We keep getting asked for a working candlestick telephone, the no-dial desk kind, by heritage railways and museums that run their own hand-cranked lines. They already have the boxes with bell, generator and battery. What they can't get is a desk set that survives visitors. I see 800 a year, and I'd like to build each for under €250, with no tooling bill that 800 a year can't carry. It has to look right in an office of about 1910.

The box is fixed. It takes a three-core cord (common, battery, line), each core 2.4 mm thick. It gives 3 to 6 V for talking and puts 80 to 100 V on the line for ringing. It wants 50 to 300 ohm on the speaking side and 60 to 100 ohm on the listening side. Lifting the receiver must connect both talking circuits, and hanging up must cut both. Receiver cords wear out first, so the customer must be able to change one without tools; they come with 2 mm pin tips. A tug on the desk cord mustn't pull a wire off.

People carry these about in one hand, so keep the whole set under 2 kg and the receiver under 0.4 kg. It should be no taller than 400 mm and no more than 200 mm across the foot, and it should stand on a desk that slopes 10 degrees. Tall and short people share it, so the mouthpiece must aim at least 25 degrees up and down from level and stay there. Visitors will slam the receiver down, say 100 N, and lean on the mouthpiece with 50 N while holding the stem. Many sets will live in unheated signal boxes, damp in winter and dry in summer.

The designer's answer:

**What the box and the visitors ask for**

- The two talking circuits share a common wire, so one moving contact can meet two fixed ones.
- The slam puts 100 N on the hook. With the receiver's axis 31 mm from the pivot, that is 3.1 Nm.
- The lean puts 50 N on the mouthpiece, 57 mm above the tilt axis: 2.85 Nm.
- Wood is right for the period, but it will swell and shrink in a signal box.

**Decisions, from the desk upwards**

1. **An oak base, hollowed below.** It holds about 530 cm³ of oak, or 0.37 kg at 0.7 g/cm³. A brass dish of the same outline with 3 mm walls has some 410 cm² of skin and weighs about 1 kg, which would take the 1.6 kg set to about 2.2 kg. The steel cover's two screws lie on one line of the grain, so the oak can move across it.

2. **The switch sits in the base, not at the hook.** Contacts inside the 15 mm bore of the column could be adjusted only by taking the stand apart. In the base they are reached by removing the cover. The switch plate is 110 mm long and needs a 126 mm hollow; with a rim for the cover screws, the base comes to 175 mm.

3. **A tubular column.** A brass tube, 18 mm with a 1.5 mm wall, carries the switch rod inside. Over its 191 mm length it weighs 0.13 kg. A solid bar would weigh 0.41 kg and push the rod outside. The transmitter's two leads hang behind the tube, where they clear the moving rod and let the head tilt.

4. **The receiver sets the height.** It is about 160 mm long without its terminals and must hang clear of the cord terminals on the base, which puts the hook's pivot 211 mm above the desk. The tilt axis follows at 248 mm. The head reaches 57 + 39.5 mm higher, to 344.5 mm.

5. **A cast steel hook.** The fork gap is 31.5 mm at its root: the 29.4 mm grip passes and the 39.4 mm collar does not. The lever's weakest section is 3 x 7.4 mm, 26 mm from the load: 100 x 26 / (3 x 7.4² / 6) = 95 MPa, about a third of the yield of ordinary cast steel. The lever's tail stops against the end of the knuckle's spigot, so a slam never reaches the switch. The pivot is a slotted screw, and a slam presses it with up to 100 + 3100 / 8 = 490 N, half in each cheek. A thread at its tip would be M2.5, and its root would see about 390 MPa. So the thread, M4 x 0.5, sits under the head in the front cheek, and the plain 2.92 mm shank takes the bend at about 210 MPa. The thread's flanks press the brass with 245 / 3.1 = 79 MPa, against a yield of about 120.

6. **One spring does two jobs.** A phosphor bronze leaf, 0.5 x 14 mm, pulls the rod down, raises the fork 7.5 mm and closes both circuits. Hung up, the receiver holds the contacts 3 mm open. I estimate 1.8 N of lift at the fork against the receiver's 3.1 N. An insulating nut on the rod sets the switching point.

7. **A slotted ball for the tilt.** A plain clamping screw would bend the cheeks, and the grip would depend on whoever tightened it last. Here the screw's shoulder seats on the far cheek, and a wave washer presses the 4 mm tongue with about 120 N. Flat lands on the tongue stop it at 30 degrees each way.

8. **A carbon transmitter.** It varies the battery current directly, where an electret capsule would need an amplifier to suit this box. With 500 ohm cm granules, electrodes 13 mm across and 2 mm apart give 500 x 0.2 / 1.33 = 75 ohm. The works sit on an oak face, which insulates them from the stand. The brass back cup fits closely along the grain and has 0.45 mm a side across it.

9. **A long two-pole receiver.** Two hardened steel bars, 4 x 12 x 120 mm, weigh 45 g each. A small modern magnet would save most of that, but leave only about 2.3 N to hold down a 1.8 N spring. The pole ears seat inside the cast cup, 12 mm behind the diaphragm, and the poles reach 11.72 mm forward: a 0.28 mm gap without shims. Two 37 ohm coils in series give 74 ohm.

10. **Finger-tight cord terminals.** Pin tips of 2 mm go into 2.3 mm cross holes under thumb screws. The base posts stand 22 mm apart and a fitted tip reaches 20 mm from its post's centre, so tips turned inwards would short the receiver. Oblong 8 x 6 mm tenons in the oak keep both posts facing the cord.

**Making 800 a year**

- Base and face: turned oak, routed and jig-drilled, varnished. Every screw that threads into the wood is brass, because oak attacks steel.
- Flange, knuckle, posts, special screws and cell pieces: turned from bar, with thread reliefs and stock drill sizes.
- Hook, bracket and receiver cup: investment-cast, with only the fits machined. Milling the fork from solid would waste most of the block, and a die-casting die is too dear at this volume.
- Springs, tongue, saddle, bridge and poles: laser-cut from one thickness each, then bent, rolled or counterbored where needed. No press tools.
- Back cup: spun, with a generous corner radius.
- Shell, ear cap, mouthpiece and end disc: compression-moulded bakelite. The shell's bore narrows from both ends to a waist, so that its cores draw out.
- Switch plate, contact block and cord clamp: sawn and drilled phenolic laminate.

**Bought in**

Screws, nuts, washers, dowel pins, silver contacts, eyelets, grommets, pin tips, cords, winding wire, carbon discs, granules and mica.

**Putting it together**

1. Braze flange and bracket to the shaft, and tongue to saddle. Pin and soft-solder the knuckle, which keeps its cheeks hard. Polish and plate.
2. Push the rod up the shaft, pass the hook's tail through its eye, and fit the pivot screw, with a little thread lock under its head.
3. Screw the column to the base; press in the posts and screw them from below.
4. Build the switch on its plate, screw it in, and run the nuts onto the rod.
5. Fill and close the carbon cell, couple it to the diaphragm and mount both on the face. Only then run the cell's nuts up to the bridge, so that the cell finds its own place.
6. Fit leads, back cup, saddle and mouthpiece; join head to ball.
7. Bolt poles and magnet to the cup, slide them into the shell, and add diaphragm and cap. Connect the inner leads, then close the end disc.
8. Connect the cords, hang the receiver, set the switch, test, and fit cover and felt.

**Against the brief**

- Height: met, 345 mm of 400 at the worst tilt. Foot: met, 175 mm of 200.
- Mass: met by calculation, 1.6 kg of 2 in all and 0.32 kg of 0.4 for the receiver.
- 10 degree slope: met. The felt's edge is at 77 mm and the hung receiver shifts the centre of mass about 10 mm. Even with that centre 200 mm up, it tips only at atan(67/200) = 18.5 degrees.
- Aim: met, 30 degrees each way against 25. Staying there: to be tested; I estimate 0.25 Nm of grip against 0.1 Nm needed.
- 100 N slam: met by calculation for the stand. The hook sees 95 MPa of 300, its pivot screw about 210 of 400 in bending and 79 of 120 on its thread, and the knuckle's solder 0.6 of over 20. On the fork's tips, 43 mm out, these reach 140, 270, 103 and 0.8. The receiver's brittle collar is to be tested.
- 50 N lean: to be tested. The head swings to its stop, where the lands have only 2 to 4.3 mm of leverage and take 0.7 to 1.4 kN. The two saddle screws then pull about 180 N each, in end grain. The tilt screw's 3.1 mm neck must still be worked out for the force at the stop.
- Circuits: both open by 3 mm when hung up; closing to be tested.
- Resistance: met at nominal, 75 ohm in 50 to 300 and 74 in 60 to 100. The granules' spread, and their heating at 6 V, are to be tested.
- Cord change without tools: met in layout, with thumb screws at both ends. How firmly bare fingers can tighten their smooth heads is to be tested.
- Tug on the desk cord: to be tested. A clamp takes the three cores, 7.2 mm side by side, in a 7.4 mm groove and squeezes them from 2.4 to 1.6 mm.
- Damp and dry: to be tested over a season. About 4% more moisture can swell a flat-sawn face by the back cup's whole 0.9 mm, so that play must grow. The steel post and transmitter terminal screws stand in the oak, and must become brass.
- 1910 look: met in what is drawn. Oak, nickel, brass and bakelite are on show. The receiver's tail screw is a slotted brass M3 x 12, where a cross recess would be too modern, and the hook's pivot screw ends flush behind, where a pin's E-clip would show.
- €250 and the tooling bill: not costed. Investment castings, laser-cut strip, stock bar and catalogue parts serve it. Pieces, labour, four moulds and three casting tools must be priced before release.

One weak spot I can't accept: the cord terminals are bare, and the line core takes the ringing voltage to them. Terminals that are safe to touch are a need that this design misses. Before release, all live metal at both ends of the receiver cord must be covered with insulation that still lets cords change by hand, which may cost a mould and some of the period look. How the covers are held, so that the customer can open them without tools and visitors don't, has to be worked out. The model still has the bare terminals.

Weak spots that stay open:

- The 0.28 mm pole gap costs some loudness. The magnet draws it in to about 0.24 mm, and I estimate that a gap made at 0.14 mm would stick. Loudness has to be tested on a line.
- The receiver's tail screw must be set lightly, to 0.1 Nm. It opens the pole gap slightly, and I estimate that the end disc cracks near 0.6 Nm. It needs a stronger disc.
- A receiver set down right on the fork's upturned tips can perch there, though the circuits stay open. The tips must be reshaped to shed it.

design.py (build123d, millimetres) builds the pieces and their assembly, and ends with product, the parts list, where each made piece names the folder of its shop programs. Part 1 of 2:

FILE: design.py
"""Candlestick telephone: oak stand, hook switch, carbon transmitter and long two-pole receiver."""
from math import cos, radians, sin, tan

from build123d import *


# Profiles run counter-clockwise through (x, y) or (r, z); a third number is the radius of the arc to that point, negative if hollow.

# Fasteners
tap_drill = {3: 2.5, 4: 3.3}
clear_m3, close_m3, nut_h, thin_nut_h, washer_t = 3.4, 3.1, 2.4, 2, 0.5
wood_d, wood_l, wood_clear, cover_sink, plate_sink = 2.5, 12, 2.8, 5.2, 6
pilot = {1.6: 1.1, 2: 1.4, 2.5: 1.8, 3: 2.1}  # for wood screws in oak
pilot_l, nameplate_pilot_l, plate_pilot_l, rim_pilot_l, saddle_pilot_l, works_pilot_l = 11, 8, 12, 10, 13.5, wood_l + 0.3

# Base
base_top, base_r, top_r = 43, 87.5, 68.5
felt_t, cover_t, cover_d = 1, 2, 154
hollow_d, ceiling, rebate_d = 126, 28, 156
base_profile = [(base_r, felt_t), (base_r, 10.5), (86.7, 10.5), (84, 19.5, 17), (83, 19.5), (77, 34, 21), (76, 34), (top_r, 41.5, 8), (top_r, base_top)]
cover_screws = PolarLocations(71, 2).locations  # on one line of the grain, so that the oak may swell and shrink
well_d, socket_d, socket_depth = 14, 22.5, 4.5
lead_at, lead_port = (0, 26), 4  # the transmitter's leads hang behind the shaft, and go in here
cord_hole_d, cord_hole_z = 7, 10
nameplate_size, nameplate_y, nameplate_pitch = (61, 15, 1), -41, 53.5
nameplate_screws = GridLocations(nameplate_pitch, 0, 2, 1).locations

# Binding posts; the holes take 2 mm cord pin tips
pin_d, pin_hole, sleeve_l = 2, 2.3, 15.5
post_d, post_h, post_hole_z = 9, 11.5, 5.5
post_tenon, post_tenon_l, post_lead, post_tap = (8, 6), 6, 0.5, 8  # the oblong tenon goes in only with the cross hole facing the cord, and keeps the post from turning
post_mortise, post_mortise_l = [size - 0.1 for size in post_tenon], post_tenon_l + 0.5  # along the grain
posts = [Pos(-56, y, base_top) for y in (-11, 11)]
thumb_d, thumb_t, thumb_l = 8, 2.2, 7
thumb_profile = [(1.1, 0), (1.5, 0.4), (1.5, thumb_l - 1.2), (1.15, thumb_l - 1.2), (1.15, thumb_l), (3.3, thumb_l),
                 (thumb_d / 2, thumb_l + 0.7, 0.7), (thumb_d / 2, thumb_l + thumb_t - 0.7), (3.3, thumb_l + thumb_t, 0.7)]

# Column
shaft_d, shaft_top = 18, 231
shaft_wall, shaft_sunk, braze_play = 1.5, 3, 0.1
shaft_bore, shaft_foot = shaft_d - 2 * shaft_wall, base_top - shaft_sunk
flange_d, flange_t = 45, 2
hub_d, hub_l = 22, 4
flange_profile = [(hub_d / 2, -hub_l), (hub_d / 2, 0), (flange_d / 2, 0), (flange_d / 2, 0.8), (flange_d / 2 - 1.2, flange_t, 1.2)]
flange_screws = PolarLocations(16.5, 3, 75).locations
ball_r, ball_z, cheek_x, slot_w, slot_floor = 12, 248, 10.7, 4.2, 11.2
spigot_r, spigot_l = shaft_bore / 2 - braze_play, 14  # its end stops the hook's tail
cap_z = shaft_top - ball_z
knuckle_profile = [(spigot_r - 0.5, cap_z - spigot_l), (spigot_r, cap_z - spigot_l + 0.5), (spigot_r, cap_z), (shaft_d / 2, cap_z),
                   (shaft_d / 2, cap_z + 0.7), (6.9, -14.1), (7.2, -9.6, -3), (0, ball_r, ball_r)]
dowel_d, dowel_l, dowel_hole, dowel_z = 2, 6, 2.05, shaft_top - spigot_l / 2  # squares the knuckle to the hook for soldering
tilt_head_h, tilt_slot = 3.5, (1, 1.8)
tilt_d, tilt_l, tilt_thread, tilt_relief = 5, 21, 4, (3.1, 1.2)
tilt_shank = cheek_x + slot_w / 2 + 0.1  # its shoulder seats on the far cheek, so that tightening doesn't bend the ball
tilt_profile = [(tilt_thread / 2 - 0.5, -tilt_l), (tilt_thread / 2, 0.5 - tilt_l), (tilt_thread / 2, -tilt_shank - tilt_relief[1]), (tilt_relief[0] / 2, -tilt_shank - tilt_relief[1]),
                (tilt_relief[0] / 2, -tilt_shank), (tilt_d / 2, -tilt_shank), (tilt_d / 2, 0), (5.5, 0), (5.5, 0.8), (0, tilt_head_h, 7)]
tilt, tilt_range = 8, 30
oil_d, oil_rise, oil_side = 1.2, 13, 25  # a hole in the front of the near cheek
oil_at = Rot(90 - oil_rise, -oil_side, 0)  # it points at the ball's centre, and opens in the slot onto the wave washer and the screw
tilt_hole = tilt_d + 0.1  # in the near cheek and the tongue
tongue_t, tongue_low = 4, 10.6
pocket_d, pocket_depth = 10.4, 0.5  # squeezes the wave washer (drawn flat) from 1.1 to 0.7, so that it presses the tongue on the far cheek with about 120 N
tenon_w, tenon_h, land_from = 6, 2.3, 2
mortise = (tongue_t + 0.3, tenon_w + 0.3)

# Hook, about its pivot
pivot, swing = Vector(-14, 0, 211), 14
lever_t, fork_gap, fork_splay, prong_t, crotch_x, crotch_t = 3, 31.5, 2, 2.5, -10, 3.5
fork_top = [(crotch_x + 2, 3.1), (-14, 2.1), (-18, 0), (-22.5, -1.3), (-27.5, -1.8), (-33, -0.9), (-38, 1.8), (-41.6, 6)]
fork_bottom = [(-43.2, 5.4), (-41.8, 0.8), (-38.2, -3.7), (-33, -6.2), (-27, -7.1), (-21, -6.6), (-15.5, -5.4), (crotch_x + 2, -4)]
stop_z, toe_x, hump = -5, (3, 8), [(-2.5, 5), (-5, 3.4)]  # floor of the bracket's slot, the lever's stretch that lies on it, and its back
link, notch_r, tail_top = Vector(-pivot.X, 0, 2.7), 2, shaft_top - spigot_l - pivot.Z  # the rod's eye hangs in a notch in the tail
nose_x, nose_z = link.X + 5, (link.Z - 5, link.Z - 0.5)  # passes through the eye, and ends too near the shaft's wall for it to slip off
tail = [(nose_x, nose_z[0]), (nose_x, nose_z[1]), (link.X, nose_z[1]), (link.X - notch_r, link.Z), (link.X - notch_r - 0.5, tail_top), (link.X - 6, tail_top)]
bracket_w, bracket_slot = 8, 3.4
bracket_profile = [(7, 6), (0, 6), (-6.5, -0.5, 6.5), (-3.2, -8, 10), (0.6, -15.5, -11), (7, -21.4, 6.2)]
stub_d, stub_l, stub_z, stub_hole = 4, 1.4, -13, 4.2  # locates the bracket in the shaft for brazing
pivot_hole, pivot_r, pivot_head, pivot_slot = 3, 1.46, (3, 1.8), (0.8, 1)
pivot_thread, pivot_relief, pivot_cheek = 4, (3.2, 0.5), (bracket_w - bracket_slot) / 2  # M4 x 0.5 in the front cheek, so that the full shank takes the slam
pivot_profile = [(pivot_r - 0.3, -bracket_w), (pivot_r, 0.3 - bracket_w), (pivot_r, 0.1 - pivot_cheek), (pivot_thread / 2 - 0.3, 0.1 - pivot_cheek),
                 (pivot_thread / 2, 0.4 - pivot_cheek), (pivot_thread / 2, -pivot_relief[1]), (pivot_relief[0] / 2, -pivot_relief[1]), (pivot_relief[0] / 2, 0),
                 (pivot_head[0], 0), (pivot_head[0], 0.5), (0, pivot_head[1], 4.2)]
window_w, window_z = 4, (pivot.Z - 6.5, pivot.Z + 7.5)  # slot in the shaft
rod_d, rod_l, rod_thread = 3, 205, 11.5  # down from the middle of the wire at the top of its eye
eye_r, eye_neck, eye_turn = 4.5, 60, 290
rod_straight = rod_l - eye_r * (1 + tan(radians(eye_neck)))

# The receiver's weight holds the main spring up and both contacts open. Off the hook, the spring, which is bent main_free degrees
# further than it sits, pulls the rod down, raises the fork, and bends both contact springs on by 0.6, with 0.4 N each.
# Hook switch, about the rod on the plate's underside
plate_t, leaf_t, leaf_bend_r = 8, 0.5, 2
switch = Pos(0, 0, ceiling - plate_t)
plate_outline = [(-51, -18), (59, -18), (59, 11), (22, 11), (22, 54), (-22, 54), (-22, 11), (-51, 11)]
plate_screws = [(-28, -12), (32, -12), (14, 18)]
main_root, main_tail, main_l, main_w, main_sag, main_free, main_eye = 42, 16.5, 54, 14, 3, 9.5, 6
main_screws = [(main_root + 5, 0), (main_root + 13, 0)]
blade = Pos(main_root, 0, -leaf_t / 2) * Rot(0, -main_sag, 0)
main_line = [(main_root + main_tail, -leaf_t / 2), (main_root, -leaf_t / 2), (main_root - main_l * cos(radians(main_sag)), -leaf_t / 2 - main_l * sin(radians(main_sag)))]
main_tag, tag_w, tag_hole = (main_root + 9, 13), 4.5, 1.5  # the wires are soldered to tags, and leave the leaves' screws alone
point_at, point_d, contact_y, contact_w, contact_tail_w = 51, 1.5, 4.5, 4.5, 7
point_x = main_root - point_at
flat_d, flat_t, flat_shank, paddle_d = 4.5, 0.9, 2, 6.5  # each domed point lands on a flat, within 1.5 of its middle
block_size, block_x, groove = (15, 20, 9), -43.5, (contact_tail_w + 0.15, 1)  # the grooves pilot the contact springs
contact_z, contact_tag_x = groove[1] - block_size[2], block_x - 11
block_edge, contact_screws = block_x + block_size[0] / 2, [block_x - 3.75, block_x + 3.75]
block_screws = [(x, y) for x in contact_screws for y in (-contact_y, contact_y)]
terminals = [(-12, 34), (0, 34), (12, 34)]
clamp_size, clamp_y, clamp_pitch, clamp_groove, core_d = (26, 8, 5), 48, 17, (7.4, 1.6), 2.4
clamp_screws = [(x * clamp_pitch / 2, clamp_y) for x in (-1, 1)]
adjuster_d, adjuster_h, adjuster_neck, adjuster_fall = 9, 4.5, 5, 0.5
adjuster_profile = [(adjuster_d / 2, -adjuster_h), (adjuster_d / 2, -adjuster_fall), (adjuster_neck / 2, 0), (adjuster_neck / 2, 1.6)]
eye_edge = (blade * Pos(-main_root - main_eye / 2, 0, -leaf_t / 2)).position
adjuster_z = eye_edge.Z + (-2 * eye_edge.X - adjuster_neck) * adjuster_fall / (adjuster_d - adjuster_neck)

# Transmitter, along its axis from the back of the oak face
head_rise, face_r, face_t, lip_t, boss_z = 57, 39.5, 16, 3, 19
back_t, back_bend, back_depth = 0.8, 22, 33.5
back_r, back_z = face_r - back_t, face_t - lip_t - back_depth
rebate_size = (2 * back_r - 0.1, 2 * back_r - 0.9)  # close along the grain, which is upright, and with room to swell across it
face_profile = [(face_r, face_t - lip_t), (face_r, face_t - 0.8), (face_r - 0.8, face_t, 0.8),
                (22.5, face_t), (22.5, face_t + 0.5), (15, boss_z, -14)]
diaphragm_d, diaphragm_t, diaphragm_z, gasket_t, chamber_d, chamber_z = 52, 0.5, 1, 1, 46, 6
gasket_d = diaphragm_d + 2 * gasket_t
recess_d, recess_z = gasket_d + 1, diaphragm_z + diaphragm_t + gasket_t
throat_thread, bush_d, bush_knurl, bush_l, bush_flange = 22, 25, 25.1, 12, (32, 1.5)  # M22 x 1
mouth_l, grille_z, grille_t, grille_hole, mouth_spigot = 29, 7, 2, 2.2, 10
grille = PolarLocations(2.8, 5).locations + PolarLocations(5.6, 10, 12).locations
mouth_neck = [(10.3, -mouth_spigot), (throat_thread / 2, 0.7 - mouth_spigot), (throat_thread / 2, -2), (10.2, -2), (10.2, 0)]
mouth_flare = [(14, 0), (14.2, 8), (23.5, mouth_l - 2, -30), (22.4, mouth_l, 1.25), (21.3, mouth_l - 0.5, 1.5), (9.2, grille_z, 36),
               (0, grille_z), (0, grille_z - grille_t), (7.4, grille_z - grille_t), (7.8, -mouth_spigot)]
saddle_t, saddle_w, saddle_z, saddle_arc, saddle_round = 2.5, 11, 7, 52, 5
saddle_angles, rim_angles = (-17, 17), (132, 228)  # from the bottom
saddle_screw_l, rim_hole, rim_sink, rim_proud = 16, 2.6, 3.6, 0.25
works_r, grommet_at, grommet_hole = 32, (-11, -4), 6
terminal_blocks = PolarLocations(works_r, 2, 125, 180).locations
terminal_size, terminal_y, tip_room, wire_hole = (7, 16, 4), 4, 4.5, (1.2, 2.5)  # the terminal screw's tip stands in the oak, and keeps the block from turning
# Each piece of the carbon cell sits in or on the next with 0.05 a side, against 0.5 round the front electrode's holder
register, electrode_d, electrode_t, electrode_sunk, granules_t = 0.1, 13, 1.5, 0.5, 2
mica_d, mica_t, stud_head, stud_hub = 20, 0.05, (15, 1.5), (7, 1)
stud_l, stud_pilot, stud_relief, stud_slot = 7, 0.4, 1.3, (0.5, 1)  # a screwdriver in the slot holds it while its nuts are tightened
cell_d, cell_bore, cell_floor, cell_nose, cell_stud, liner_d, liner_wall = 22, 18.1, 2.5, 1, 8, 18, 1  # M22 x 1
stud_back = stud_hub[1] + stud_head[1]
cell_h = cell_floor + 2 * (electrode_t - electrode_sunk) + granules_t + stud_back
mica_z = diaphragm_z - nut_h - washer_t - mica_t
cell_z, liner_l = mica_z - cell_h, cell_h - cell_floor - 0.1
ring_d, ring_lip, ring_seat, ring_skirt, ring_relief = 26, 1, 0.6, 6, (22.4, 2.1)
bridge_t, bridge_w, bridge_hole = 1.5, 14, 4.8  # it lies along the grain
bridge_z = cell_z - 1 - thin_nut_h  # the cell finds its own place on its mica; only then are its nuts run up to the bridge
bridge_half = [(24.5, bridge_z - bridge_t / 2), (24.5, -bridge_t / 2), (36.5, -bridge_t / 2)]
bridge_line = [(-x, z) for x, z in bridge_half[::-1]] + bridge_half
# One damping spring presses a felt pad near the diaphragm's middle, the other is swung onto the gasket at its rim, each with about 4 N
damper_t, damper_w, damper_l, damper_free, damper_swing = 0.3, 7, 14.5, 8, 47
tip_d, tip_t, pad_d, pad_t = 5, 1, 7, gasket_t
damper_line = [(4, -damper_t / 2), (-5, -damper_t / 2), (-8, -tip_t - damper_t / 2), (-damper_l - 3, -tip_t - damper_t / 2)]

# Receiver, along its axis from the top of the shell
hung = Pos(-44.9, 0, 221.9) * Rot(0, 3.8, 0)
shell_l, shell_thread, shell_thread_l = 142.5, 57, 6  # M57 x 1
shell_end = [(shell_thread / 2 - 0.6, -shell_l), (shell_thread / 2, 0.6 - shell_l)]
shell_outside = [(shell_thread / 2, shell_thread_l - shell_l), (24.2, -131.5, -6), (19, -125, 9), (16.8, -121, -5.5), (16.2, -114), (14.2, -112, 2),
                 (14, -112), (14.7, -19), (18.3, -6.8, -21), (17.5, 0, 4.2)]
shell_inside = [(15, 0), (14.8, -5.5), (11.9, -14), (11, -110), (13, -116), (13.8, -123), (20.5, -131.5), (23.2, -137), (23.9, -shell_l)]
disc_d, disc_t, tip_turn = 35, 1.5, 52
disc_spigot, disc_hole, disc_seat = (29.4, 2.5), 3.2, 7.2
disc_hub = [(3.5, -5), (6.5, -disc_spigot[1])]  # bears the tail screw's pull, between the posts' washers
key_at, key_r, key_z = (shell_inside[0][0], 0), 1.4, (-9.5, -0.3)  # a rib in the shell's mouth keeps the disc from turning
terminal_posts = PolarLocations(10.5, 2, -74, rotate=False).locations
terminal_hole_z, terminal_r, terminal_rings = 6.7, 3.9, (3.4, 8.3, 9.2)
terminal_stud, terminal_tap = 8, 6.3
terminal_profile = [(1.1, -terminal_stud), (1.5, 0.4 - terminal_stud), (1.5, -1), (1.15, -1), (1.15, 0), (post_d / 2, 0), (post_d / 2, 1.8),
                    (terminal_r, 2.6), (terminal_r, post_h - 1.6), (terminal_r - 1.6, post_h, 1.6)]
rim_t, iron_d, iron_t, pole_gap = 2.5, 54, 0.3, 0.28  # the magnet draws the gap in to 0.24, and would shut one of 0.14
rim_z = -shell_l - rim_t
cup_h, cup_floor, vents = 14, 2, PolarLocations(12, 4).locations
cup_profile = [(24.5, 0), (iron_d / 2, 0), (iron_d / 2, rim_t), (23.5, rim_t), (23, rim_t + 0.5, -0.5), (23, 7), (18, cup_h), (0, cup_h),
               (0, cup_h - cup_floor), (16.5, cup_h - cup_floor), (17.3, 11.6, -1), (21, 6.3), (21, 3.3), (23.5, 0.8, 2.5), (24.5, 0.8)]
lug_size, bolt_at = (6, 12, 12), 6
pole_t, pole_w, pole_l, pole_ears = 1.5, 10, 25.5, (1.5, 13)
pole_reach = cup_h - cup_floor - pole_gap  # the ears seat inside the cup and the bars on its back, so the bolt only clamps, and sets nothing
bar_t, bar_w, bar_l, yoke_l = 4, 12, 120, 19
bar_sink, yoke_tap, yoke_neck = 6.9, 6, (7, 6)  # the round neck keeps clear of the posts' nuts
pole_x, yoke_w = (lug_size[0] + pole_t) / 2, lug_size[0] + 2 * pole_t
cup_top, bolt_z = rim_z + cup_h, cup_h + bolt_at
yoke_z = disc_hub[0][1] - 1  # it stops short of the disc, so the tail screw draws the disc onto the shell whatever the magnet's length
yoke_hole_z = cup_top + bar_l - bolt_at - yoke_z
cheek_size, cheek_t, coil_h = (16, 7), 0.8, 8
cheek_z = cup_top - cup_floor - pole_ears[0] - cheek_t
slack_r, slack_z = 4.5, -30  # a spare turn in each inner lead lets the end disc lift clear for the posts' nuts
seat_z = rim_z - iron_t
ear_top = shell_thread_l - shell_l - seat_z
ear_relief, ear_seat, ear_recess_r = 3.7, 2.2, iron_d / 2 + 0.3
ear_face = [(5, -3.2), (19, -10.6, -45), (26.5, -10.4, 7), (28, -9.3), (32.6, -7, 6), (34.3, 0.5, 20)]
ear_side = [(32, ear_top, 18), (shell_thread / 2 + 0.4, ear_top)]
ear_bore = [(shell_thread / 2, ear_top - 0.4), (shell_thread / 2, ear_relief), (shell_thread / 2 + 0.2, ear_relief), (shell_thread / 2 + 0.2, ear_seat),
            (ear_recess_r, ear_seat), (ear_recess_r, 0), (24.5, 0)]
ear_chamber = [(24.4, -0.8), (5.1, -0.8)]


def outline(points, plane=Plane.XZ):
    """The closed sketch of a profile."""
    with BuildSketch(plane) as sketch:
        with BuildLine():
            for a, b in zip(points, points[1:] + points[:1]):
                RadiusArc(a[:2], b[:2], -b[2]) if len(b) > 2 else Line(a[:2], b[:2])
        make_face()
    return sketch.sketch


def section(profile):
    """A profile closed along its axis."""
    return outline([(0, profile[0][1])] + profile + [(0, profile[-1][1])] * bool(profile[-1][0]))


def strip(points, t, r):
    """The edge of a bent strip about its centre line."""
    with BuildSketch(Plane.XZ) as sketch:
        with BuildLine():
            FilletPolyline(*points, radius=r + t / 2)
        trace(line_width=t)
    return sketch.sketch


def boss(d, z0, z1, mode=Mode.ADD):
    with Locations((0, 0, z0)):
        Cylinder(d / 2, z1 - z0, align=(Align.CENTER, Align.CENTER, Align.MIN), mode=mode)


def hole(d, z0, z1):
    boss(d, z0, z1, Mode.SUBTRACT)


def slab(x, y, z0, z1, mode=Mode.ADD):
    with Locations((0, 0, (z0 + z1) / 2)):
        Box(x, y, z1 - z0, mode=mode)


def radial(angle, r):
    """A place on the transmitter's rim, facing outward."""
    return Pos(0, 0, saddle_z) * Rot(0, 0, angle) * Rot(90, 0, 0) * Pos(0, 0, r)


def make_base():
    with BuildPart() as base:
        revolve(section(base_profile), Axis.Z)
        hole(rebate_d, 0, felt_t + cover_t)
        hole(hollow_d, 0, ceiling)
        hole(well_d, ceiling, base_top)
        hole(socket_d, base_top - socket_depth, base_top)
        with Locations(lead_at):
            hole(lead_port, ceiling, base_top)
        with Locations(Pos(0, 0, cord_hole_z) * Rot(-90, 0, 0)):
            hole(cord_hole_d, 0, base_r + 1)
        with BuildSketch(*posts):
            SlotOverall(*post_mortise)
        extrude(amount=-post_mortise_l, mode=Mode.SUBTRACT)
        with Locations(posts):
            Hole(clear_m3 / 2)
        with Locations(flange_screws):
            hole(pilot[wood_d], base_top - pilot_l, base_top)
        with Locations((0, nameplate_y, base_top)), Locations(nameplate_screws):
            hole(pilot[1.6], -nameplate_pilot_l, 0)
        with Locations(cover_screws):
            hole(pilot[wood_d], 0, felt_t + cover_t + pilot_l)
        with Locations((0, 0, ceiling)), Locations(plate_screws):
            hole(pilot[3], 0, plate_pilot_l)
    return base.part


def make_cover():
    with BuildPart() as cover:
        boss(cover_d, -cover_t, 0)
        with Locations(cover_screws), Locations(Pos(0, 0, -cover_t) * Rot(180, 0, 0)):
            CounterSinkHole(wood_clear / 2, cover_sink / 2, counter_sink_angle=90)
    return cover.part


def make_felt():
    with BuildPart() as felt:
        boss(cover_d, 0, felt_t)
        with Locations(cover_screws):
            hole(6, 0, felt_t)
    return felt.part


def make_nameplate():
    with BuildPart() as plate:
        with BuildSketch():
            RectangleRounded(*nameplate_size[:2], 0.5)
            with Locations(nameplate_screws):
                Circle(0.9, mode=Mode.SUBTRACT)
        extrude(amount=nameplate_size[2])
    return plate.part


def make_base_post():
    with BuildPart() as post:
        boss(post_d, 0, post_h)
        chamfer(post.edges().sort_by(Axis.Z)[-1], 0.4)
        with BuildSketch():
            SlotOverall(*post_tenon)
        extrude(amount=-post_tenon_l)
        chamfer(post.edges().group_by(Axis.Z)[0], post_lead)
        Hole(tap_drill[3] / 2)
        hole(3, -post_tenon_l, post_tap - post_tenon_l)
        hole(3, post_h - post_tap, post_h)
        with Locations(Pos(0, 0, post_hole_z) * Rot(0, 90, 0)):
            Hole(pin_hole / 2)
    return post.part


def make_thumb_screw():
    with BuildPart() as screw:
        revolve(section(thumb_profile), Axis.Z)
    return screw.part


def make_flange():
    with BuildPart() as flange:
        revolve(section(flange_profile), Axis.Z)
        hole(shaft_bore, -hub_l, flange_t)
        hole(shaft_d + braze_play, -shaft_sunk, flange_t)
        with Locations(flange_screws):
            Hole(wood_clear / 2)
    return flange.part

def make_shaft():
    with BuildPart() as shaft:
        boss(shaft_d, 0, shaft_top - shaft_foot)
        Hole(shaft_bore / 2)
        with BuildSketch(Plane.YZ):
            with Locations((0, sum(window_z) / 2 - shaft_foot)):
                SlotOverall(window_z[1] - window_z[0], window_w, rotation=90)
        extrude(amount=-shaft_d, mode=Mode.SUBTRACT)
        with Locations(Pos(0, 0, pivot.Z + stub_z - shaft_foot) * Rot(0, -90, 0)):
            hole(stub_hole, 0, shaft_d)
        with Locations(Pos(0, 0, dowel_z - shaft_foot) * Rot(-90, 0, 0)):
            hole(dowel_hole, 0, shaft_d)
    return shaft.part

def make_knuckle():
    with BuildPart() as knuckle:
        revolve(section(knuckle_profile), Axis.Z)
        slab(slot_w, 2 * ball_r, -slot_floor, ball_r, Mode.SUBTRACT)
        with Locations(Rot(0, -90, 0)):
            slab(shaft_d, shaft_d, cheek_x, shaft_d, Mode.SUBTRACT)
            hole(tilt_hole, 0, shaft_d)
            Hole(tilt_thread / 2)
        with Locations(oil_at):
            hole(oil_d, 0, ball_r)
        with Locations(Pos(0, 0, dowel_z - ball_z) * Rot(-90, 0, 0)):
            hole(dowel_hole, shaft_d / 2 - dowel_l, shaft_d)
    return knuckle.part


def make_tilt_screw():
    with BuildPart() as screw:
        revolve(section(tilt_profile), Axis.Z)
        slab(12, tilt_slot[0], tilt_head_h - tilt_slot[1], tilt_head_h, Mode.SUBTRACT)
    return screw.part


def make_tongue():
    seat = head_rise - face_r - saddle_t
    land = [Vector(x, -slot_floor).rotate(Axis.Z, tilt_range) for x in (land_from, ball_r)]  # lies on the slot's floor at the end of the tilt
    side = [(p.X, p.Y) for p in land] + [(ball_r, -2 * ball_r)]
    with BuildPart() as tongue:
        with BuildSketch():
            Circle(ball_r)
            with BuildLine():
                belly = CenterArc((0, 0), tongue_low, -90 - tilt_range, 2 * tilt_range)
                Polyline(belly @ 1, *side, *[(-x, y) for x, y in side[::-1]], belly @ 0)
            make_face(mode=Mode.SUBTRACT)
            Rectangle(saddle_w, seat, align=(Align.CENTER, Align.MIN))
            Rectangle(tenon_w, seat + tenon_h, align=(Align.CENTER, Align.MIN))
            Circle(tilt_hole / 2, mode=Mode.SUBTRACT)
        extrude(amount=tongue_t)
        hole(pocket_d, 0, pocket_depth)
    return tongue.part


def make_saddle():
    with BuildPart() as saddle:
        with BuildSketch(Plane.XZ.rotated((0, 0, -90 - saddle_arc / 2))):
            with Locations((face_r + saddle_t / 2, saddle_z)):
                Rectangle(saddle_t, saddle_w)
        revolve(axis=Axis.Z, revolution_arc=saddle_arc)
        fillet(saddle.edges().sort_by(SortBy.LENGTH)[:4], saddle_round)
        with Locations(radial(0, face_r)):
            slab(*mortise, -1, saddle_t, Mode.SUBTRACT)
        with Locations([radial(a, face_r) for a in saddle_angles]):
            hole(wood_clear, -1, saddle_t)
    return saddle.part


def make_bracket():
    with BuildPart() as bracket:
        extrude(outline(bracket_profile), bracket_w / 2, both=True)
        fillet(bracket.edges().filter_by(Plane.XZ), 0.6)
        with Locations((-pivot.X, 0, 0)):
            Hole(shaft_d / 2)
        with Locations(Pos(-pivot.X - shaft_d / 2, 0, stub_z) * Rot(0, 90, 0)):
            boss(stub_d, -1, stub_l)
        slab(shaft_d, bracket_slot, stop_z, 7, Mode.SUBTRACT)
        with Locations(Rot(90, 0, 0)):
            Hole(pivot_hole / 2)
            hole(pivot_thread, 0, bracket_w)
    return bracket.part


def horseshoe(x, r):
    """The plan of a fork whose round end lies at x, with splayed prongs."""
    root = Vector(x - r, 0) + Vector(0, r).rotate(Axis.Z, -fork_splay)
    end = root + Vector(-fork_gap, 0).rotate(Axis.Z, -fork_splay)
    return outline([(root.X, -root.Y), (root.X, root.Y, r), (end.X, end.Y), (end.X, -end.Y)], Plane.XY)


def make_hook():
    toe, heel = (Vector(x, stop_z).rotate(Axis.Z, swing) for x in toe_x)  # this edge lies on the slot's floor when the fork is up
    with BuildPart() as hook:
        with BuildSketch(Plane.XZ):
            with BuildLine():
                Spline(*fork_top)
                RadiusArc(fork_top[-1], fork_bottom[0], -0.9)
                Spline(*fork_bottom)
                Polyline(fork_bottom[-1], toe, heel, *tail, *hump, fork_top[0])
            make_face()
            with Locations((link.X, link.Z)):
                Circle(notch_r, mode=Mode.SUBTRACT)
        extrude(amount=fork_gap, both=True)
        with BuildSketch() as plan:
            add(horseshoe(crotch_x, fork_gap / 2 + prong_t))
            Rectangle(2 * nose_x + 2, lever_t)
            add(horseshoe(crotch_x - crotch_t, fork_gap / 2), mode=Mode.SUBTRACT)
            fillet([v for v in plan.vertices() if abs(v.X - crotch_x) < 1], 1)
        extrude(amount=10, both=True, mode=Mode.INTERSECT)
        with Locations(Rot(90, 0, 0)):
            Hole(pivot_hole / 2)
    return hook.part


def make_pivot_screw():
    with BuildPart() as screw:
        revolve(section(pivot_profile), Axis.Z)
        slab(2 * pivot_head[0], pivot_slot[0], pivot_head[1] - pivot_slot[1], pivot_head[1], Mode.SUBTRACT)
    return screw.part


def make_link_rod():
    with BuildPart() as rod:
        with BuildLine(Plane.YZ):
            Line((0, -rod_l), (0, rod_straight - rod_l))
            CenterArc((eye_r, rod_straight - rod_l), eye_r, 180, -eye_neck)
            CenterArc((0, -eye_r), eye_r, -eye_neck, eye_turn)
        with BuildSketch(Plane.XY.offset(-rod_l)):
            Circle(rod_d / 2)
        sweep()
    return rod.part


def make_adjusting_nut():
    with BuildPart() as nut:
        revolve(section(adjuster_profile), Axis.Z)
        Hole(rod_d / 2)
    return nut.part


def make_switch_plate():
    with BuildPart() as plate:
        extrude(outline(plate_outline, Plane.XY), plate_t)
        fillet(plate.edges().filter_by(Axis.Z), 4)
        Hole(clear_m3 / 2)
        with Locations(lead_at):
            Hole(lead_port / 2)
        with Locations(main_screws + block_screws + terminals + clamp_screws):
            Hole(1.5)
        with Locations(plate_screws), Locations(Rot(180, 0, 0)):
            CounterSinkHole(clear_m3 / 2, plate_sink / 2, counter_sink_angle=90)
    return plate.part


def main_tag_outline():
    with BuildSketch() as tag:
        with Locations(main_tag):
            SlotCenterPoint((0, -main_w / 4), (0, 0), tag_w)
            Circle(tag_hole / 2, mode=Mode.SUBTRACT)
    return tag.sketch


def make_main_spring():
    with BuildPart() as spring:
        extrude(strip(main_line, leaf_t, leaf_bend_r), main_w / 2, both=True)
        extrude(main_tag_outline(), -leaf_t)
        with Locations(main_screws):
            Hole(close_m3 / 2)
        with Locations(blade * Pos(-main_root, 0, 0)):
            Hole(main_eye / 2)
        with Locations([blade * Pos(-point_at, y, 0) for y in (-contact_y, contact_y)]):
            Hole(point_d / 2)
    return spring.part


def make_contact_spring():
    with BuildPart() as spring:
        with BuildSketch():
            with Locations((block_x, 0)):
                RectangleRounded(block_size[0], contact_tail_w, 1)
            SlotCenterPoint(((contact_tag_x + point_x) / 2, 0), (point_x, 0), contact_w)
            with Locations([(x, 0) for x in contact_screws]):
                Circle(clear_m3 / 2, mode=Mode.SUBTRACT)
            with Locations((contact_tag_x, 0)):
                Circle(tag_hole / 2, mode=Mode.SUBTRACT)
            with Locations((point_x, 0)):
                Circle(paddle_d / 2)
                Circle(flat_shank / 2, mode=Mode.SUBTRACT)
        extrude(amount=-leaf_t)
    return spring.part


def make_contact_block():
    with BuildPart() as block:
        slab(*block_size[:2], -block_size[2], 0)
        with GridLocations(0, 2 * contact_y, 1, 2):
            slab(block_size[0], groove[0], -block_size[2], contact_z, Mode.SUBTRACT)
        with Locations([(x - block_x, y) for x, y in block_screws]):
            Hole(close_m3 / 2)
    return block.part


def make_cord_clamp():
    with BuildPart() as clamp:
        slab(*clamp_size[:2], -clamp_size[2], 0)
        slab(clamp_groove[0], clamp_size[1], -clamp_groove[1], 0, Mode.SUBTRACT)
        with GridLocations(clamp_pitch, 0, 2, 1):
            Hole(clear_m3 / 2)
    return clamp.part


def make_face_plate():
    with BuildPart() as face:
        revolve(section(face_profile), Axis.Z)
        with BuildSketch():
            SlotOverall(*rebate_size, rotation=90)
        extrude(amount=face_t - lip_t)
        hole(recess_d, 0, recess_z)
        hole(chamber_d, 0, chamber_z)
        Hole(bush_d / 2)
        with PolarLocations(works_r, 4):
            hole(pilot[wood_d], 0, works_pilot_l)
        with Locations(terminal_blocks):
            with Locations((0, -terminal_y)):
                hole(pilot[wood_d], 0, works_pilot_l)
            with Locations((0, terminal_y)):
                hole(clear_m3, 0, tip_room)
        with Locations([radial(a, back_r) for a in saddle_angles]):
            hole(pilot[wood_d], -saddle_pilot_l, 0)
        with Locations([radial(a, back_r) for a in rim_angles]):
            hole(pilot[2], -rim_pilot_l, 0)
    return face.part


def make_throat_bush():
    with BuildPart() as bush:
        boss(bush_flange[0], -bush_flange[1], 0)
        boss(bush_knurl, 0, bush_l)
        chamfer(bush.edges().sort_by(Axis.Z)[-1], 0.5)
        Hole(throat_thread / 2)
    return bush.part


def make_mouthpiece():
    with BuildPart() as mouthpiece:
        revolve(outline(mouth_neck + mouth_flare), Axis.Z)
        with Locations(grille):
            hole(grille_hole, grille_z - grille_t, grille_z)
    return mouthpiece.part


def make_back_cup():
    with BuildPart() as cup:
        boss(2 * face_r, -back_t, back_depth)
        fillet(cup.edges().sort_by(Axis.Z)[0], back_bend + back_t)
        offset(amount=-back_t, openings=cup.faces().sort_by(Axis.Z)[-1])
        with Locations(grommet_at):
            hole(grommet_hole, -back_t, 0)
        with Locations([Pos(0, 0, -back_z) * radial(a, face_r) for a in saddle_angles]):
            hole(wood_clear, -2, 0)
        with Locations([Pos(0, 0, -back_z) * radial(a, face_r) for a in rim_angles]):
            CounterSinkHole(rim_hole / 2, rim_sink / 2, 2, 90)
    return cup.part


def make_ring(outside, inside, t):
    with BuildPart() as ring:
        boss(outside, 0, t)
        if inside:
            hole(inside, 0, t)
    return ring.part


def make_gasket():  # a soft band round the diaphragm's rim; it seals no pressure
    with BuildPart() as gasket:
        boss(gasket_d, -gasket_t, diaphragm_t + gasket_t)
        hole(diaphragm_d, 0, diaphragm_t)
        Hole(chamber_d / 2)
    return gasket.part


def make_transmitter_diaphragm():
    return make_ring(diaphragm_d, 3.2, diaphragm_t)


def make_damping_spring():
    with BuildPart() as spring:
        extrude(strip(damper_line, damper_t, leaf_bend_r), damper_w / 2, both=True)
        Hole(wood_clear / 2)
    return spring.part


def make_spring_tip():
    return make_ring(tip_d, 0, tip_t)


def make_felt_pad():
    return make_ring(pad_d, 0, pad_t)


def make_terminal_block():
    width, length, height = terminal_size
    with BuildPart() as block:
        slab(width, length, -height, 0)
        with Locations((0, -terminal_y)):
            Hole(wood_clear / 2)
        with Locations((0, terminal_y)):
            Hole(1.5)
        with Locations(Pos(-width / 2, 0, -height / 2) * Rot(0, 90, 0)):
            hole(wire_hole[0], 0, wire_hole[1])
    return block.part


def make_bridge():
    with BuildPart() as bridge:
        extrude(strip(bridge_line, bridge_t, bridge_t), bridge_w / 2, both=True)
        Hole(bridge_hole / 2)
        with PolarLocations(works_r, 2):
            Hole(wood_clear / 2)
    return bridge.part


def make_cell():
    with BuildPart() as cell:
        boss(cell_d, 0, cell_h - cell_nose)
        boss(4, -cell_stud, -1.2)
        rims = cell.edges().sort_by(Axis.Z)
        chamfer([rims[0], rims[-1]], 0.5)
        boss(3.1, -1.2, 0)
        boss(mica_d, cell_h - cell_nose, cell_h)
        hole(cell_bore, cell_floor, cell_h)
        hole(electrode_d + register, cell_floor - electrode_sunk, cell_floor)
    return cell.part


def make_cell_liner():
    return make_ring(liner_d, liner_d - 2 * liner_wall, liner_l)


def make_cell_ring():
    with BuildPart() as ring:
        boss(ring_d, -ring_skirt, ring_lip)
        hole(cell_d, -ring_skirt, -ring_seat)
        hole(ring_relief[0], -ring_relief[1], -ring_seat)
        hole(mica_d + register, -ring_seat, 0)
        Hole(cell_bore / 2)
    return ring.part


def make_electrode_stud():
    with BuildPart() as stud:
        boss(3, stud_relief, stud_l)
        chamfer(stud.edges().sort_by(Axis.Z)[-1], 0.4)
        boss(2.3, stud_pilot, stud_relief)
        boss(3, 0, stud_pilot)
        boss(stud_hub[0], -stud_hub[1], 0)
        boss(stud_head[0], -stud_back, -stud_hub[1])
        hole(electrode_d + register, -stud_back, electrode_sunk - stud_back)
        slab(4, stud_slot[0], stud_l - stud_slot[1], stud_l, Mode.SUBTRACT)
    return stud.part


def make_shell(profile=shell_end + shell_outside + shell_inside):
    with BuildPart() as shell:
        revolve(outline(profile), Axis.Z)
        with Locations((*key_at, sum(key_z) / 2)):
            Cone(key_r + 0.15, key_r, key_z[1] - key_z[0])
    return shell.part


def make_ear_cap():
    with BuildPart() as cap:
        revolve(outline(ear_face + ear_side + ear_bore + ear_chamber), Axis.Z)
    return cap.part


def make_end_disc():
    with BuildPart() as disc:
        boss(disc_d, 0, disc_t)
        boss(disc_spigot[0], -disc_spigot[1], 0)
        revolve(section(disc_hub), Axis.Z)
        with Locations(key_at):
            hole(2 * key_r + 0.3, -disc_spigot[1], 0)
        hole(disc_seat, disc_t - washer_t, disc_t)
        with Locations(terminal_posts + [Pos()]):
            Hole(disc_hole / 2)
    return disc.part


def make_receiver_post():
    with BuildPart() as post:
        revolve(section(terminal_profile), Axis.Z)
        with BuildSketch(Plane.XZ):
            with Locations([(terminal_r, z) for z in terminal_rings]):
                Rectangle(0.4, 0.5)
        revolve(axis=Axis.Z, mode=Mode.SUBTRACT)
        hole(3, post_h - terminal_tap, post_h)
        hole(tap_drill[3], post_h - terminal_tap - 2, post_h)
        with Locations(Pos(0, 0, terminal_hole_z) * Rot(0, 90, 0)):
            Hole(pin_hole / 2)
    return post.part


def make_receiver_cup():
    with BuildPart() as cup:
        revolve(outline(cup_profile), Axis.Z)
        with Locations(vents):
            Hole(grommet_hole / 2)
        with GridLocations(2 * pole_x + 0.3, 0, 2, 1):
            slab(pole_t + 0.3, pole_w + 0.6, 0, cup_h, Mode.SUBTRACT)
        slab(*lug_size[:2], cup_h, cup_h + lug_size[2])
        with Locations(Pos(0, 0, bolt_z) * Rot(0, 90, 0)):
            Hole(clear_m3 / 2)
    return cup.part


def make_pole():
    with BuildPart() as pole:
        with BuildSketch():
            Rectangle(pole_l, pole_w, align=(Align.MIN, Align.CENTER))
            with Locations((pole_reach, 0)):
                Rectangle(*pole_ears, align=(Align.MAX, Align.CENTER))
            with Locations((bolt_z - pole_gap, 0)):
                Circle(clear_m3 / 2, mode=Mode.SUBTRACT)
        extrude(amount=pole_t)
    return pole.part


def make_coil_cheek(size=cheek_size, t=cheek_t, play=0.3):
    with BuildPart() as cheek:
        with BuildSketch():
            SlotOverall(*size, rotation=90)
            Rectangle(pole_t + play, pole_w + play, mode=Mode.SUBTRACT)
        extrude(amount=t)
    return cheek.part

def make_magnet_bar():
    with BuildPart() as bar:
        with Locations((bar_l / 2, 0)):
            slab(bar_l, bar_w, 0, bar_t)
        with Locations((bolt_at, 0)):
            Hole(clear_m3 / 2)
        with Locations((bar_l - bolt_at, 0, bar_t)):
            CounterSinkHole(clear_m3 / 2, bar_sink / 2, counter_sink_angle=90)
    return bar.part


def make_yoke():
    with BuildPart() as yoke:
        slab(yoke_w, bar_w, -yoke_l, -yoke_neck[1])
        boss(yoke_neck[0], -yoke_neck[1], 0)
        hole(3, -yoke_tap, 0)
        hole(tap_drill[3], -yoke_tap - 2, 0)
        with Locations(Pos(0, 0, yoke_hole_z) * Rot(0, 90, 0)):
            Hole(1.5)
    return yoke.part


def make_receiver_diaphragm():
    return make_ring(iron_d, 0, iron_t)

# Bought parts
def make_pan_screw(length):  # ISO 7045 M3
    with BuildPart() as screw:
        revolve(section([(1.5, -length), (1.5, 0), (2.8, 0), (2.8, 1.1), (1.6, 2.4, 2)]), Axis.Z)
        with PolarLocations(0, 2, 0, 180):
            slab(2.8, 0.6, 1.2, 2.4, Mode.SUBTRACT)
    return screw.part


def make_countersunk_screw(d, length, head, point):
    with BuildPart() as screw:
        revolve(section([(0.1 if point else d / 2 - 0.3, -length), (d / 2, (point or 0.3) - length), (d / 2, (d - head) / 2), (head / 2, 0)]), Axis.Z)
        slab(0.6 * head, 0.2 * d, -0.3 * d, 0, Mode.SUBTRACT)
    return screw.part


def make_round_head_screw(d, length):  # DIN 96
    with BuildPart() as screw:
        revolve(section([(0.1, -length), (d / 2, 1.2 * d - length), (d / 2, 0), (d, 0), (0, 0.7 * d, 1.1 * d)]), Axis.Z)
        slab(2 * d, 0.24 * d, 0.3 * d, d, Mode.SUBTRACT)
    return screw.part


def make_nut(d, flats, h):
    with BuildPart() as nut:
        with BuildSketch():
            RegularPolygon(flats / 2, 6, major_radius=False)
            Circle(d / 2, mode=Mode.SUBTRACT)
        extrude(amount=h)
    return nut.part


def make_rivet(d, grip):
    r, h = 0.875 * d, 0.6 * d
    with BuildPart() as rivet:
        revolve(outline([(0, -grip - h), (r, -grip, 0.94 * d), (d / 2, -grip), (d / 2, 0), (r, 0), (0, h, 0.94 * d)]), Axis.Z)
    return rivet.part


def make_flat_rivet():
    with BuildPart() as rivet:
        boss(flat_d, 0, flat_t)
        chamfer(rivet.edges().sort_by(Axis.Z)[-1], 0.2)
        boss(flat_shank, -leaf_t, 0)
        boss(1.5 * flat_shank, -leaf_t - 0.5, -leaf_t)
    return rivet.part


def make_dowel():  # ISO 2338
    with BuildPart() as dowel:
        boss(dowel_d, 0, dowel_l)
        chamfer(dowel.edges().filter_by(GeomType.CIRCLE), 0.2)
    return dowel.part


def make_stay():
    with BuildPart() as stay:
        boss(7, 0, 0.4)
        boss(3.6, 0, 5)
        Hole(1.4)
    return stay.part


def make_cheese_screw(length):  # ISO 1207 M3
    with BuildPart() as screw:
        revolve(section([(1.5, -length), (1.5, 0), (2.75, 0), (2.75, 1.8), (2.55, 2, 0.2)]), Axis.Z)
        slab(6, 0.8, 1.15, 2, Mode.SUBTRACT)
    return screw.part


def make_pin_tip():
    with BuildPart() as tip:
        revolve(outline([(0, -16), (0.6, -16), (pin_d / 2, -15.6), (pin_d / 2, 0), (1.95, 0.9), (1.95, sleeve_l - 1), (2.15, sleeve_l - 0.5),
                         (1.95, sleeve_l), (1.7, sleeve_l), (1.7, sleeve_l - 2), (0, sleeve_l - 2)]), Axis.Z)
    return tip.part


def make_grommet(grip):
    with BuildPart() as grommet:
        boss(grommet_hole + 3, 0, 1.5)
        boss(grommet_hole, -grip, 0)
        boss(grommet_hole + 3, -grip - 1.5, -grip)
        Hole(2)
    return grommet.part


if __name__ == "__main__":
    flip, to_front, to_back, to_left, to_right = Rot(180, 0, 0), Rot(90, 0, 0), Rot(-90, 0, 0), Rot(0, -90, 0), Rot(0, 90, 0)
    neck = Pos((slot_w - tongue_t) / 2, 0, ball_z) * Rot(tilt, 0, 0)
    head = neck * Pos(0, saddle_z, head_rise) * to_front
    tongue, eye = neck * Pos(-tongue_t / 2, 0, 0) * Location(Plane.YZ), pivot + link
    sides = [Rot(0, 0, 0), Rot(0, 0, 180)]
    tops = [hung * p * Pos(0, 0, disc_t) * Rot(0, 0, a) for p, a in zip(terminal_posts, (tip_turn, 0))]
    clamps = [(p, post_hole_z, post_d / 2) for p in posts] + [(p, terminal_hole_z, terminal_r) for p in tops]
    pin_low = (pin_hole - pin_d) / 2
    tips = [p * Pos(-r, 0, z - pin_low) * to_left for p, z, r in clamps]
    tails = [Pos(x, 160, 2.15) * to_back for x in (-45, -5, 8)]  # the desk cord's far ends
    contacts = [switch * Pos(0, y, contact_z) for y in (-contact_y, contact_y)]
    dampers = [head * s * Pos(works_r, 0, 0) * Rot(0, 0, a) for s, a in zip(sides, (damper_swing, 0))]
    blocks = [head * p * Pos(0, 0, -terminal_size[2]) for p in terminal_blocks]
    lugs = [*[switch * Pos(*t) for t in terminals], *[p * Pos(0, 0, ceiling - base_top) for p in posts], *[b * Pos(0, terminal_y) for b in blocks]]
    under = Pos(0, 0, -washer_t) * flip
    wood_screw, long_screw = make_round_head_screw(wood_d, wood_l), make_round_head_screw(wood_d, saddle_screw_l)
    short_screw, nut = make_pan_screw(8), make_nut(3, 5.5, nut_h)
    washer, point, tip = make_ring(7, 3.2, washer_t), make_rivet(point_d, leaf_t), make_pin_tip()

    assembly = Compound(children=[
        Pos() * make_base(),  # Base-1
        Pos(0, 0, felt_t + cover_t) * make_cover(),  # Cover-1
        Pos() * make_felt(),  # Felt-1
        *[p * Pos(0, 0, felt_t) * flip * make_countersunk_screw(wood_d, wood_l, 5, 3) for p in cover_screws],  # Cover screw
        Pos(0, nameplate_y, base_top) * make_nameplate(),  # Nameplate-1
        *[Pos(0, nameplate_y, base_top + nameplate_size[2]) * p * make_round_head_screw(1.6, 8) for p in nameplate_screws],  # Nameplate screw
        *[p * make_base_post() for p in posts],  # Base post
        *[p * under * washer for p in lugs[:5]],  # Wave washer
        *[p * Pos(0, 0, -washer_t) * under * make_pan_screw(16) for p in lugs[3:5]],  # Post screw
        *[p * Pos(0, 0, z - pin_low + pin_d / 2) * make_thumb_screw() for p, z, _ in clamps],  # Thumb screw
        *[p * tip for p in tips + tails],  # Pin tip
        Pos(0, 0, base_top) * make_flange(),  # Flange-1
        *[p * Pos(0, 0, base_top + flange_t) * wood_screw for p in flange_screws],  # Flange screw
        Pos(0, 0, shaft_foot) * make_shaft(),  # Shaft-1
        Pos(0, 0, ball_z) * make_knuckle(),  # Knuckle-1
        Pos(0, shaft_d / 2, dowel_z) * to_front * make_dowel(),  # Knuckle pin-1
        Pos(slot_w / 2 - tilt_shank, 0, ball_z) * to_left * make_tilt_screw(),  # Tilt screw-1
        Pos(pivot) * make_bracket(),  # Bracket-1
        Pos(pivot) * to_front * Pos(0, 0, bracket_w / 2) * make_pivot_screw(),  # Pivot screw-1
        Pos(pivot) * make_hook(),  # Hook-1
        Pos(eye) * make_link_rod(),  # Link rod-1
        switch * Pos(0, 0, adjuster_z) * make_adjusting_nut(),  # Adjusting nut-1
        switch * Pos(0, 0, adjuster_z - adjuster_h - nut_h) * nut,  # Lock nut-1
        switch * make_switch_plate(),  # Switch plate-1
        *[switch * Pos(*p) * flip * make_countersunk_screw(3, 20, 6, 3.6) for p in plate_screws],  # Plate screw
        switch * make_main_spring(),  # Main spring-1
        switch * Pos(block_x, 0, 0) * make_contact_block(),  # Contact block-1
        *[c * make_contact_spring() for c in contacts],  # Contact spring
        *[switch * blade * Pos(-point_at, y, leaf_t / 2) * point for y in (-contact_y, contact_y)],  # Contact point
        *[c * Pos(point_x, 0, 0) * make_flat_rivet() for c in contacts],  # Contact flat
        *[switch * Pos(*p, -leaf_t) * flip * short_screw for p in main_screws],  # Leaf screw
        *[switch * Pos(*p, contact_z - leaf_t) * flip * make_pan_screw(16) for p in block_screws],  # Block screw
        *[p * flip * washer for p in lugs],  # Terminal washer
        *[p * Pos(0, 0, -washer_t) * under * short_screw for p in lugs[:3]],  # Terminal screw
        *[p * under * short_screw for p in lugs[5:]],  # Terminal screw
        switch * Pos(*lead_at) * flip * make_stay(),  # Lead stay-1
        switch * Pos(0, clamp_y, 0) * make_cord_clamp(),  # Cord clamp-1
        *[switch * Pos(*p, -clamp_size[2]) * flip * make_pan_screw(12) for p in clamp_screws],  # Clamp screw
        tongue * make_tongue(),  # Tongue-1
        tongue * Pos(0, 0, pocket_depth - washer_t) * make_ring(10, 5.3, washer_t),  # Tilt washer-1
        head * make_saddle(),  # Saddle-1
        *[head * radial(a, face_r + saddle_t) * long_screw for a in saddle_angles],  # Saddle screw
        head * make_face_plate(),  # Face plate-1
        head * Pos(0, 0, chamber_z) * make_throat_bush(),  # Throat bush-1
        head * Pos(0, 0, boss_z) * make_mouthpiece(),  # Mouthpiece-1
        head * Pos(0, 0, back_z) * make_back_cup(),  # Back cup-1
        *[head * radial(a, face_r + rim_proud) * make_countersunk_screw(2, 10, 4, 2.4) for a in rim_angles],  # Rim screw
        head * Pos(*grommet_at, back_z - back_t) * flip * make_grommet(1),  # Cup grommet-1
        head * Pos(*grommet_at, back_z + 1.7) * make_stay(),  # Lead stay-2
        *[head * p * make_terminal_block() for p in terminal_blocks],  # Terminal block
        *[b * Pos(0, -terminal_y) * flip * long_screw for b in blocks],  # Terminal block screw
        head * Pos(0, 0, diaphragm_z) * make_gasket(),  # Gasket-1
        head * Pos(0, 0, diaphragm_z) * make_transmitter_diaphragm(),  # Transmitter diaphragm-1
        dampers[1] * Pos(-damper_l, 0, diaphragm_z - pad_t) * make_felt_pad(),  # Felt pad-1
        *[p * make_damping_spring() for p in dampers],  # Damping spring
        *[p * Pos(-damper_l, 0, -tip_t) * make_spring_tip() for p in dampers],  # Spring tip
        *[p * Pos(0, 0, -damper_t) * flip * wood_screw for p in dampers],  # Spring screw
        head * Rot(0, 0, 90) * make_bridge(),  # Bridge-1
        *[head * s * Pos(0, works_r, -bridge_t) * flip * wood_screw for s in sides],  # Bridge screw
        head * Pos(0, 0, cell_z) * make_cell(),  # Cell-1
        *[head * Pos(0, 0, z) * make_nut(4, 7, thin_nut_h) for z in (bridge_z, bridge_z - bridge_t - thin_nut_h)],  # Cell nut
        head * Pos(0, 0, cell_z + cell_floor) * make_cell_liner(),  # Cell liner-1
        *[head * Pos(0, 0, cell_z + cell_floor - electrode_sunk + z) * make_ring(electrode_d, 0, electrode_t) for z in (0, electrode_t + granules_t)],  # Electrode
        head * Pos(0, 0, cell_z + cell_floor - electrode_sunk + electrode_t) * make_ring(liner_d - 2 * liner_wall, 0, granules_t),  # Granules-1
        head * Pos(0, 0, mica_z) * make_electrode_stud(),  # Electrode stud-1
        head * Pos(0, 0, mica_z) * make_ring(mica_d, 3 + register, mica_t),  # Mica-1
        head * Pos(0, 0, mica_z + mica_t) * make_cell_ring(),  # Cell ring-1
        head * Pos(0, 0, mica_z + mica_t) * washer,  # Stud washer-1
        *[head * Pos(0, 0, z) * nut for z in (diaphragm_z - nut_h, diaphragm_z + diaphragm_t)],  # Stud nut
        hung * make_shell(),  # Shell-1
        hung * Pos(0, 0, seat_z) * make_ear_cap(),  # Ear cap-1
        hung * Pos(0, 0, seat_z) * make_receiver_diaphragm(),  # Receiver diaphragm-1
        hung * Pos(0, 0, rim_z) * make_receiver_cup(),  # Receiver cup-1
        *[hung * p * Pos(0, 0, cup_top) * make_grommet(cup_floor) for p in vents[1::2]],  # Lead grommet
        *[hung * s * Pos(-lug_size[0] / 2, 0, rim_z + pole_gap) * to_left * make_pole() for s in sides],  # Pole
        *[hung * s * Pos(-pole_x, 0, z) * make_coil_cheek() for s in sides for z in (cheek_z, cheek_z - coil_h - cheek_t)],  # Coil cheek
        *[hung * s * Pos(-pole_x, 0, cheek_z - coil_h) * make_coil_cheek((cheek_size[0] - 0.5, cheek_size[1] - 0.5), coil_h, 0.1) for s in sides],  # Coil
        *[hung * s * Pos(-yoke_w / 2, 0, cup_top) * to_left * make_magnet_bar() for s in sides],  # Magnet bar
        hung * Pos(-yoke_w / 2 - bar_t, 0, rim_z + bolt_z) * to_left * make_pan_screw(20),  # Pole bolt-1
        hung * Pos(yoke_w / 2 + bar_t, 0, rim_z + bolt_z) * to_right * nut,  # Pole nut-1
        hung * Pos(0, 0, yoke_z) * make_yoke(),  # Yoke-1
        *[hung * s * Pos(0.1 - yoke_w / 2 - bar_t, 0, yoke_z + yoke_hole_z) * to_left * make_countersunk_screw(3, 8, 6.7, 0) for s in sides],  # Yoke screw
        hung * make_end_disc(),  # End disc-1
        hung * Pos(0, 0, disc_t - washer_t) * washer,  # Wave washer-6
        hung * Pos(0, 0, disc_t) * make_cheese_screw(12),  # Tail screw-1
        *[p * make_receiver_post() for p in tops],  # Receiver post
        *[hung * p * Pos(0, 0, -disc_spigot[1]) * flip * washer for p in terminal_posts],  # Post washer
        *[hung * p * Pos(0, 0, -disc_spigot[1]) * under * nut for p in terminal_posts],  # Post nut
    ])

    def each(name, count=2, first=1):
        return [f"{name}-{i}" for i in range(first, first + count)]

    def put(copies, way=None, travel=20, **more):
        return {"put": [copies] if isinstance(copies, str) else copies, **({"from": way, "travel": travel} if way else {}), **more}

    def thread(male, d, pitch, z0, z1):
        return {"threads": [{"male": male, "d": d, "pitch": pitch, "from": [0, 0, z0], "to": [0, 0, z1]}]}

    def round_head(d, length):
        return {"bought": f"DIN 96 round head wood screw {d}x{length}", "material": "brass", "finish": "nickel", **thread(True, d, -0.45 * d, 0, -length)}

    def cable(d, finish, *runs):
        """Runs are (body, frame, point, point, ...); the cable heads from each point's one neighbour to the other, and hangs free between bodies."""
        spots = [(body, (frame * Pos(*p)).position) for body, frame, *points in runs for p in points]
        around = [[at for other, at in spots[max(i - 1, 0):i + 2] if other == body] for i, (body, _) in enumerate(spots)]
        return {"d": d, "finish": finish, "through": [[body, at, (near[-1] - near[0]).normalized()] for (body, at), near in zip(spots, around)]}

    up, down, left, right, front, back = (0, 0, 1), (0, 0, -1), (-1, 0, 0), (1, 0, 0), (0, -1, 0), (0, 1, 0)
    mouth, nape, crown = head.z_axis.direction, -head.z_axis.direction, head.y_axis.direction
    top, ear, near, far = hung.z_axis.direction, -hung.z_axis.direction, -hung.x_axis.direction, hung.x_axis.direction
    away, world, into, out_of = Vector(-1, 0, 0).rotate(Axis.Y, 60), Pos(), [(0, 0, sleeve_l + 4), (0, 0, sleeve_l - 2)], [(0, 0, sleeve_l - 2), (0, 0, sleeve_l + 4)]
    hanging = [(-99, -5, 188), (-106, -5, 168), (-114, -3, 139), (-122.5, 0, 113), (-132, 3, 88), (-140.5, 5, 67), (-144.5, 5, 40), (-142.5, 3, 21), (-132, 3, 7),
               (-116, 2, 2.5), (-100.5, 12, 2.5), (-91, 33, 2.5), (-83, 51, 3)]
    lying = [(-82, 45, 37), (-88.5, 32, 44), (-100, 18, 44), (-111.5, 5, 36.5), (-120.5, -3, 29)]
    spare_turn = [(slack_r * cos(radians(a)), -7.3 - a / 240, slack_z - slack_r * sin(radians(a))) for a in range(0, 361, 90)] + [(slack_r, -8.5, slack_z - 15)]

    def receiver_core(i, s, first, last):
        """One of the two cores, which part at both ends of their common braid."""
        upper, lower = ([(x + 0.6 * s, y - 0.4 * s, z) for x, y, z in run] for run in (hanging, lying))
        return cable(3.4, "#54463c cloth", ("receiver", tips[i + 2], *out_of), ("receiver", world, *first, *upper), ("frame", world, *lower, *last), ("frame", tips[i], *into))

    def lug(i, x, y):
        """A wire's last stretch, coming from the side (x, y) to terminal screw i."""
        return "frame" if i < 5 else "head", lugs[i], (9 * x, 9 * y, -1.6), (3 * x, 3 * y, -1.2)  # its bare end is clamped under the washer and lifts it 0.5

    def tag(place, x, y):
        """The same, to a leaf's solder tag."""
        return "frame", place, (6 * x, 6 * y, -3), (0, 0, -leaf_t - 0.5)

    def backward(run):
        return *run[:2], *run[:1:-1]

    def desk_core(i, colour, z, *floor):
        x = (i - 1) * core_d
        return cable(core_d, f"{colour} cloth", ("frame", tails[2 - i], *out_of), ("frame", world, *[(*p, 1.3) for p in floor], (x, 112, 3), *[(0.6 * x, y, cord_hole_z + z) for y in (92, 76, 63)]),
                     ("frame", switch, (x, clamp_y + 9, -4), (x, clamp_y + 4, -0.8), (x, clamp_y - 4, -0.8)), lug(i, (1 - i) * 0.7, 0.7 if i != 1 else 1))
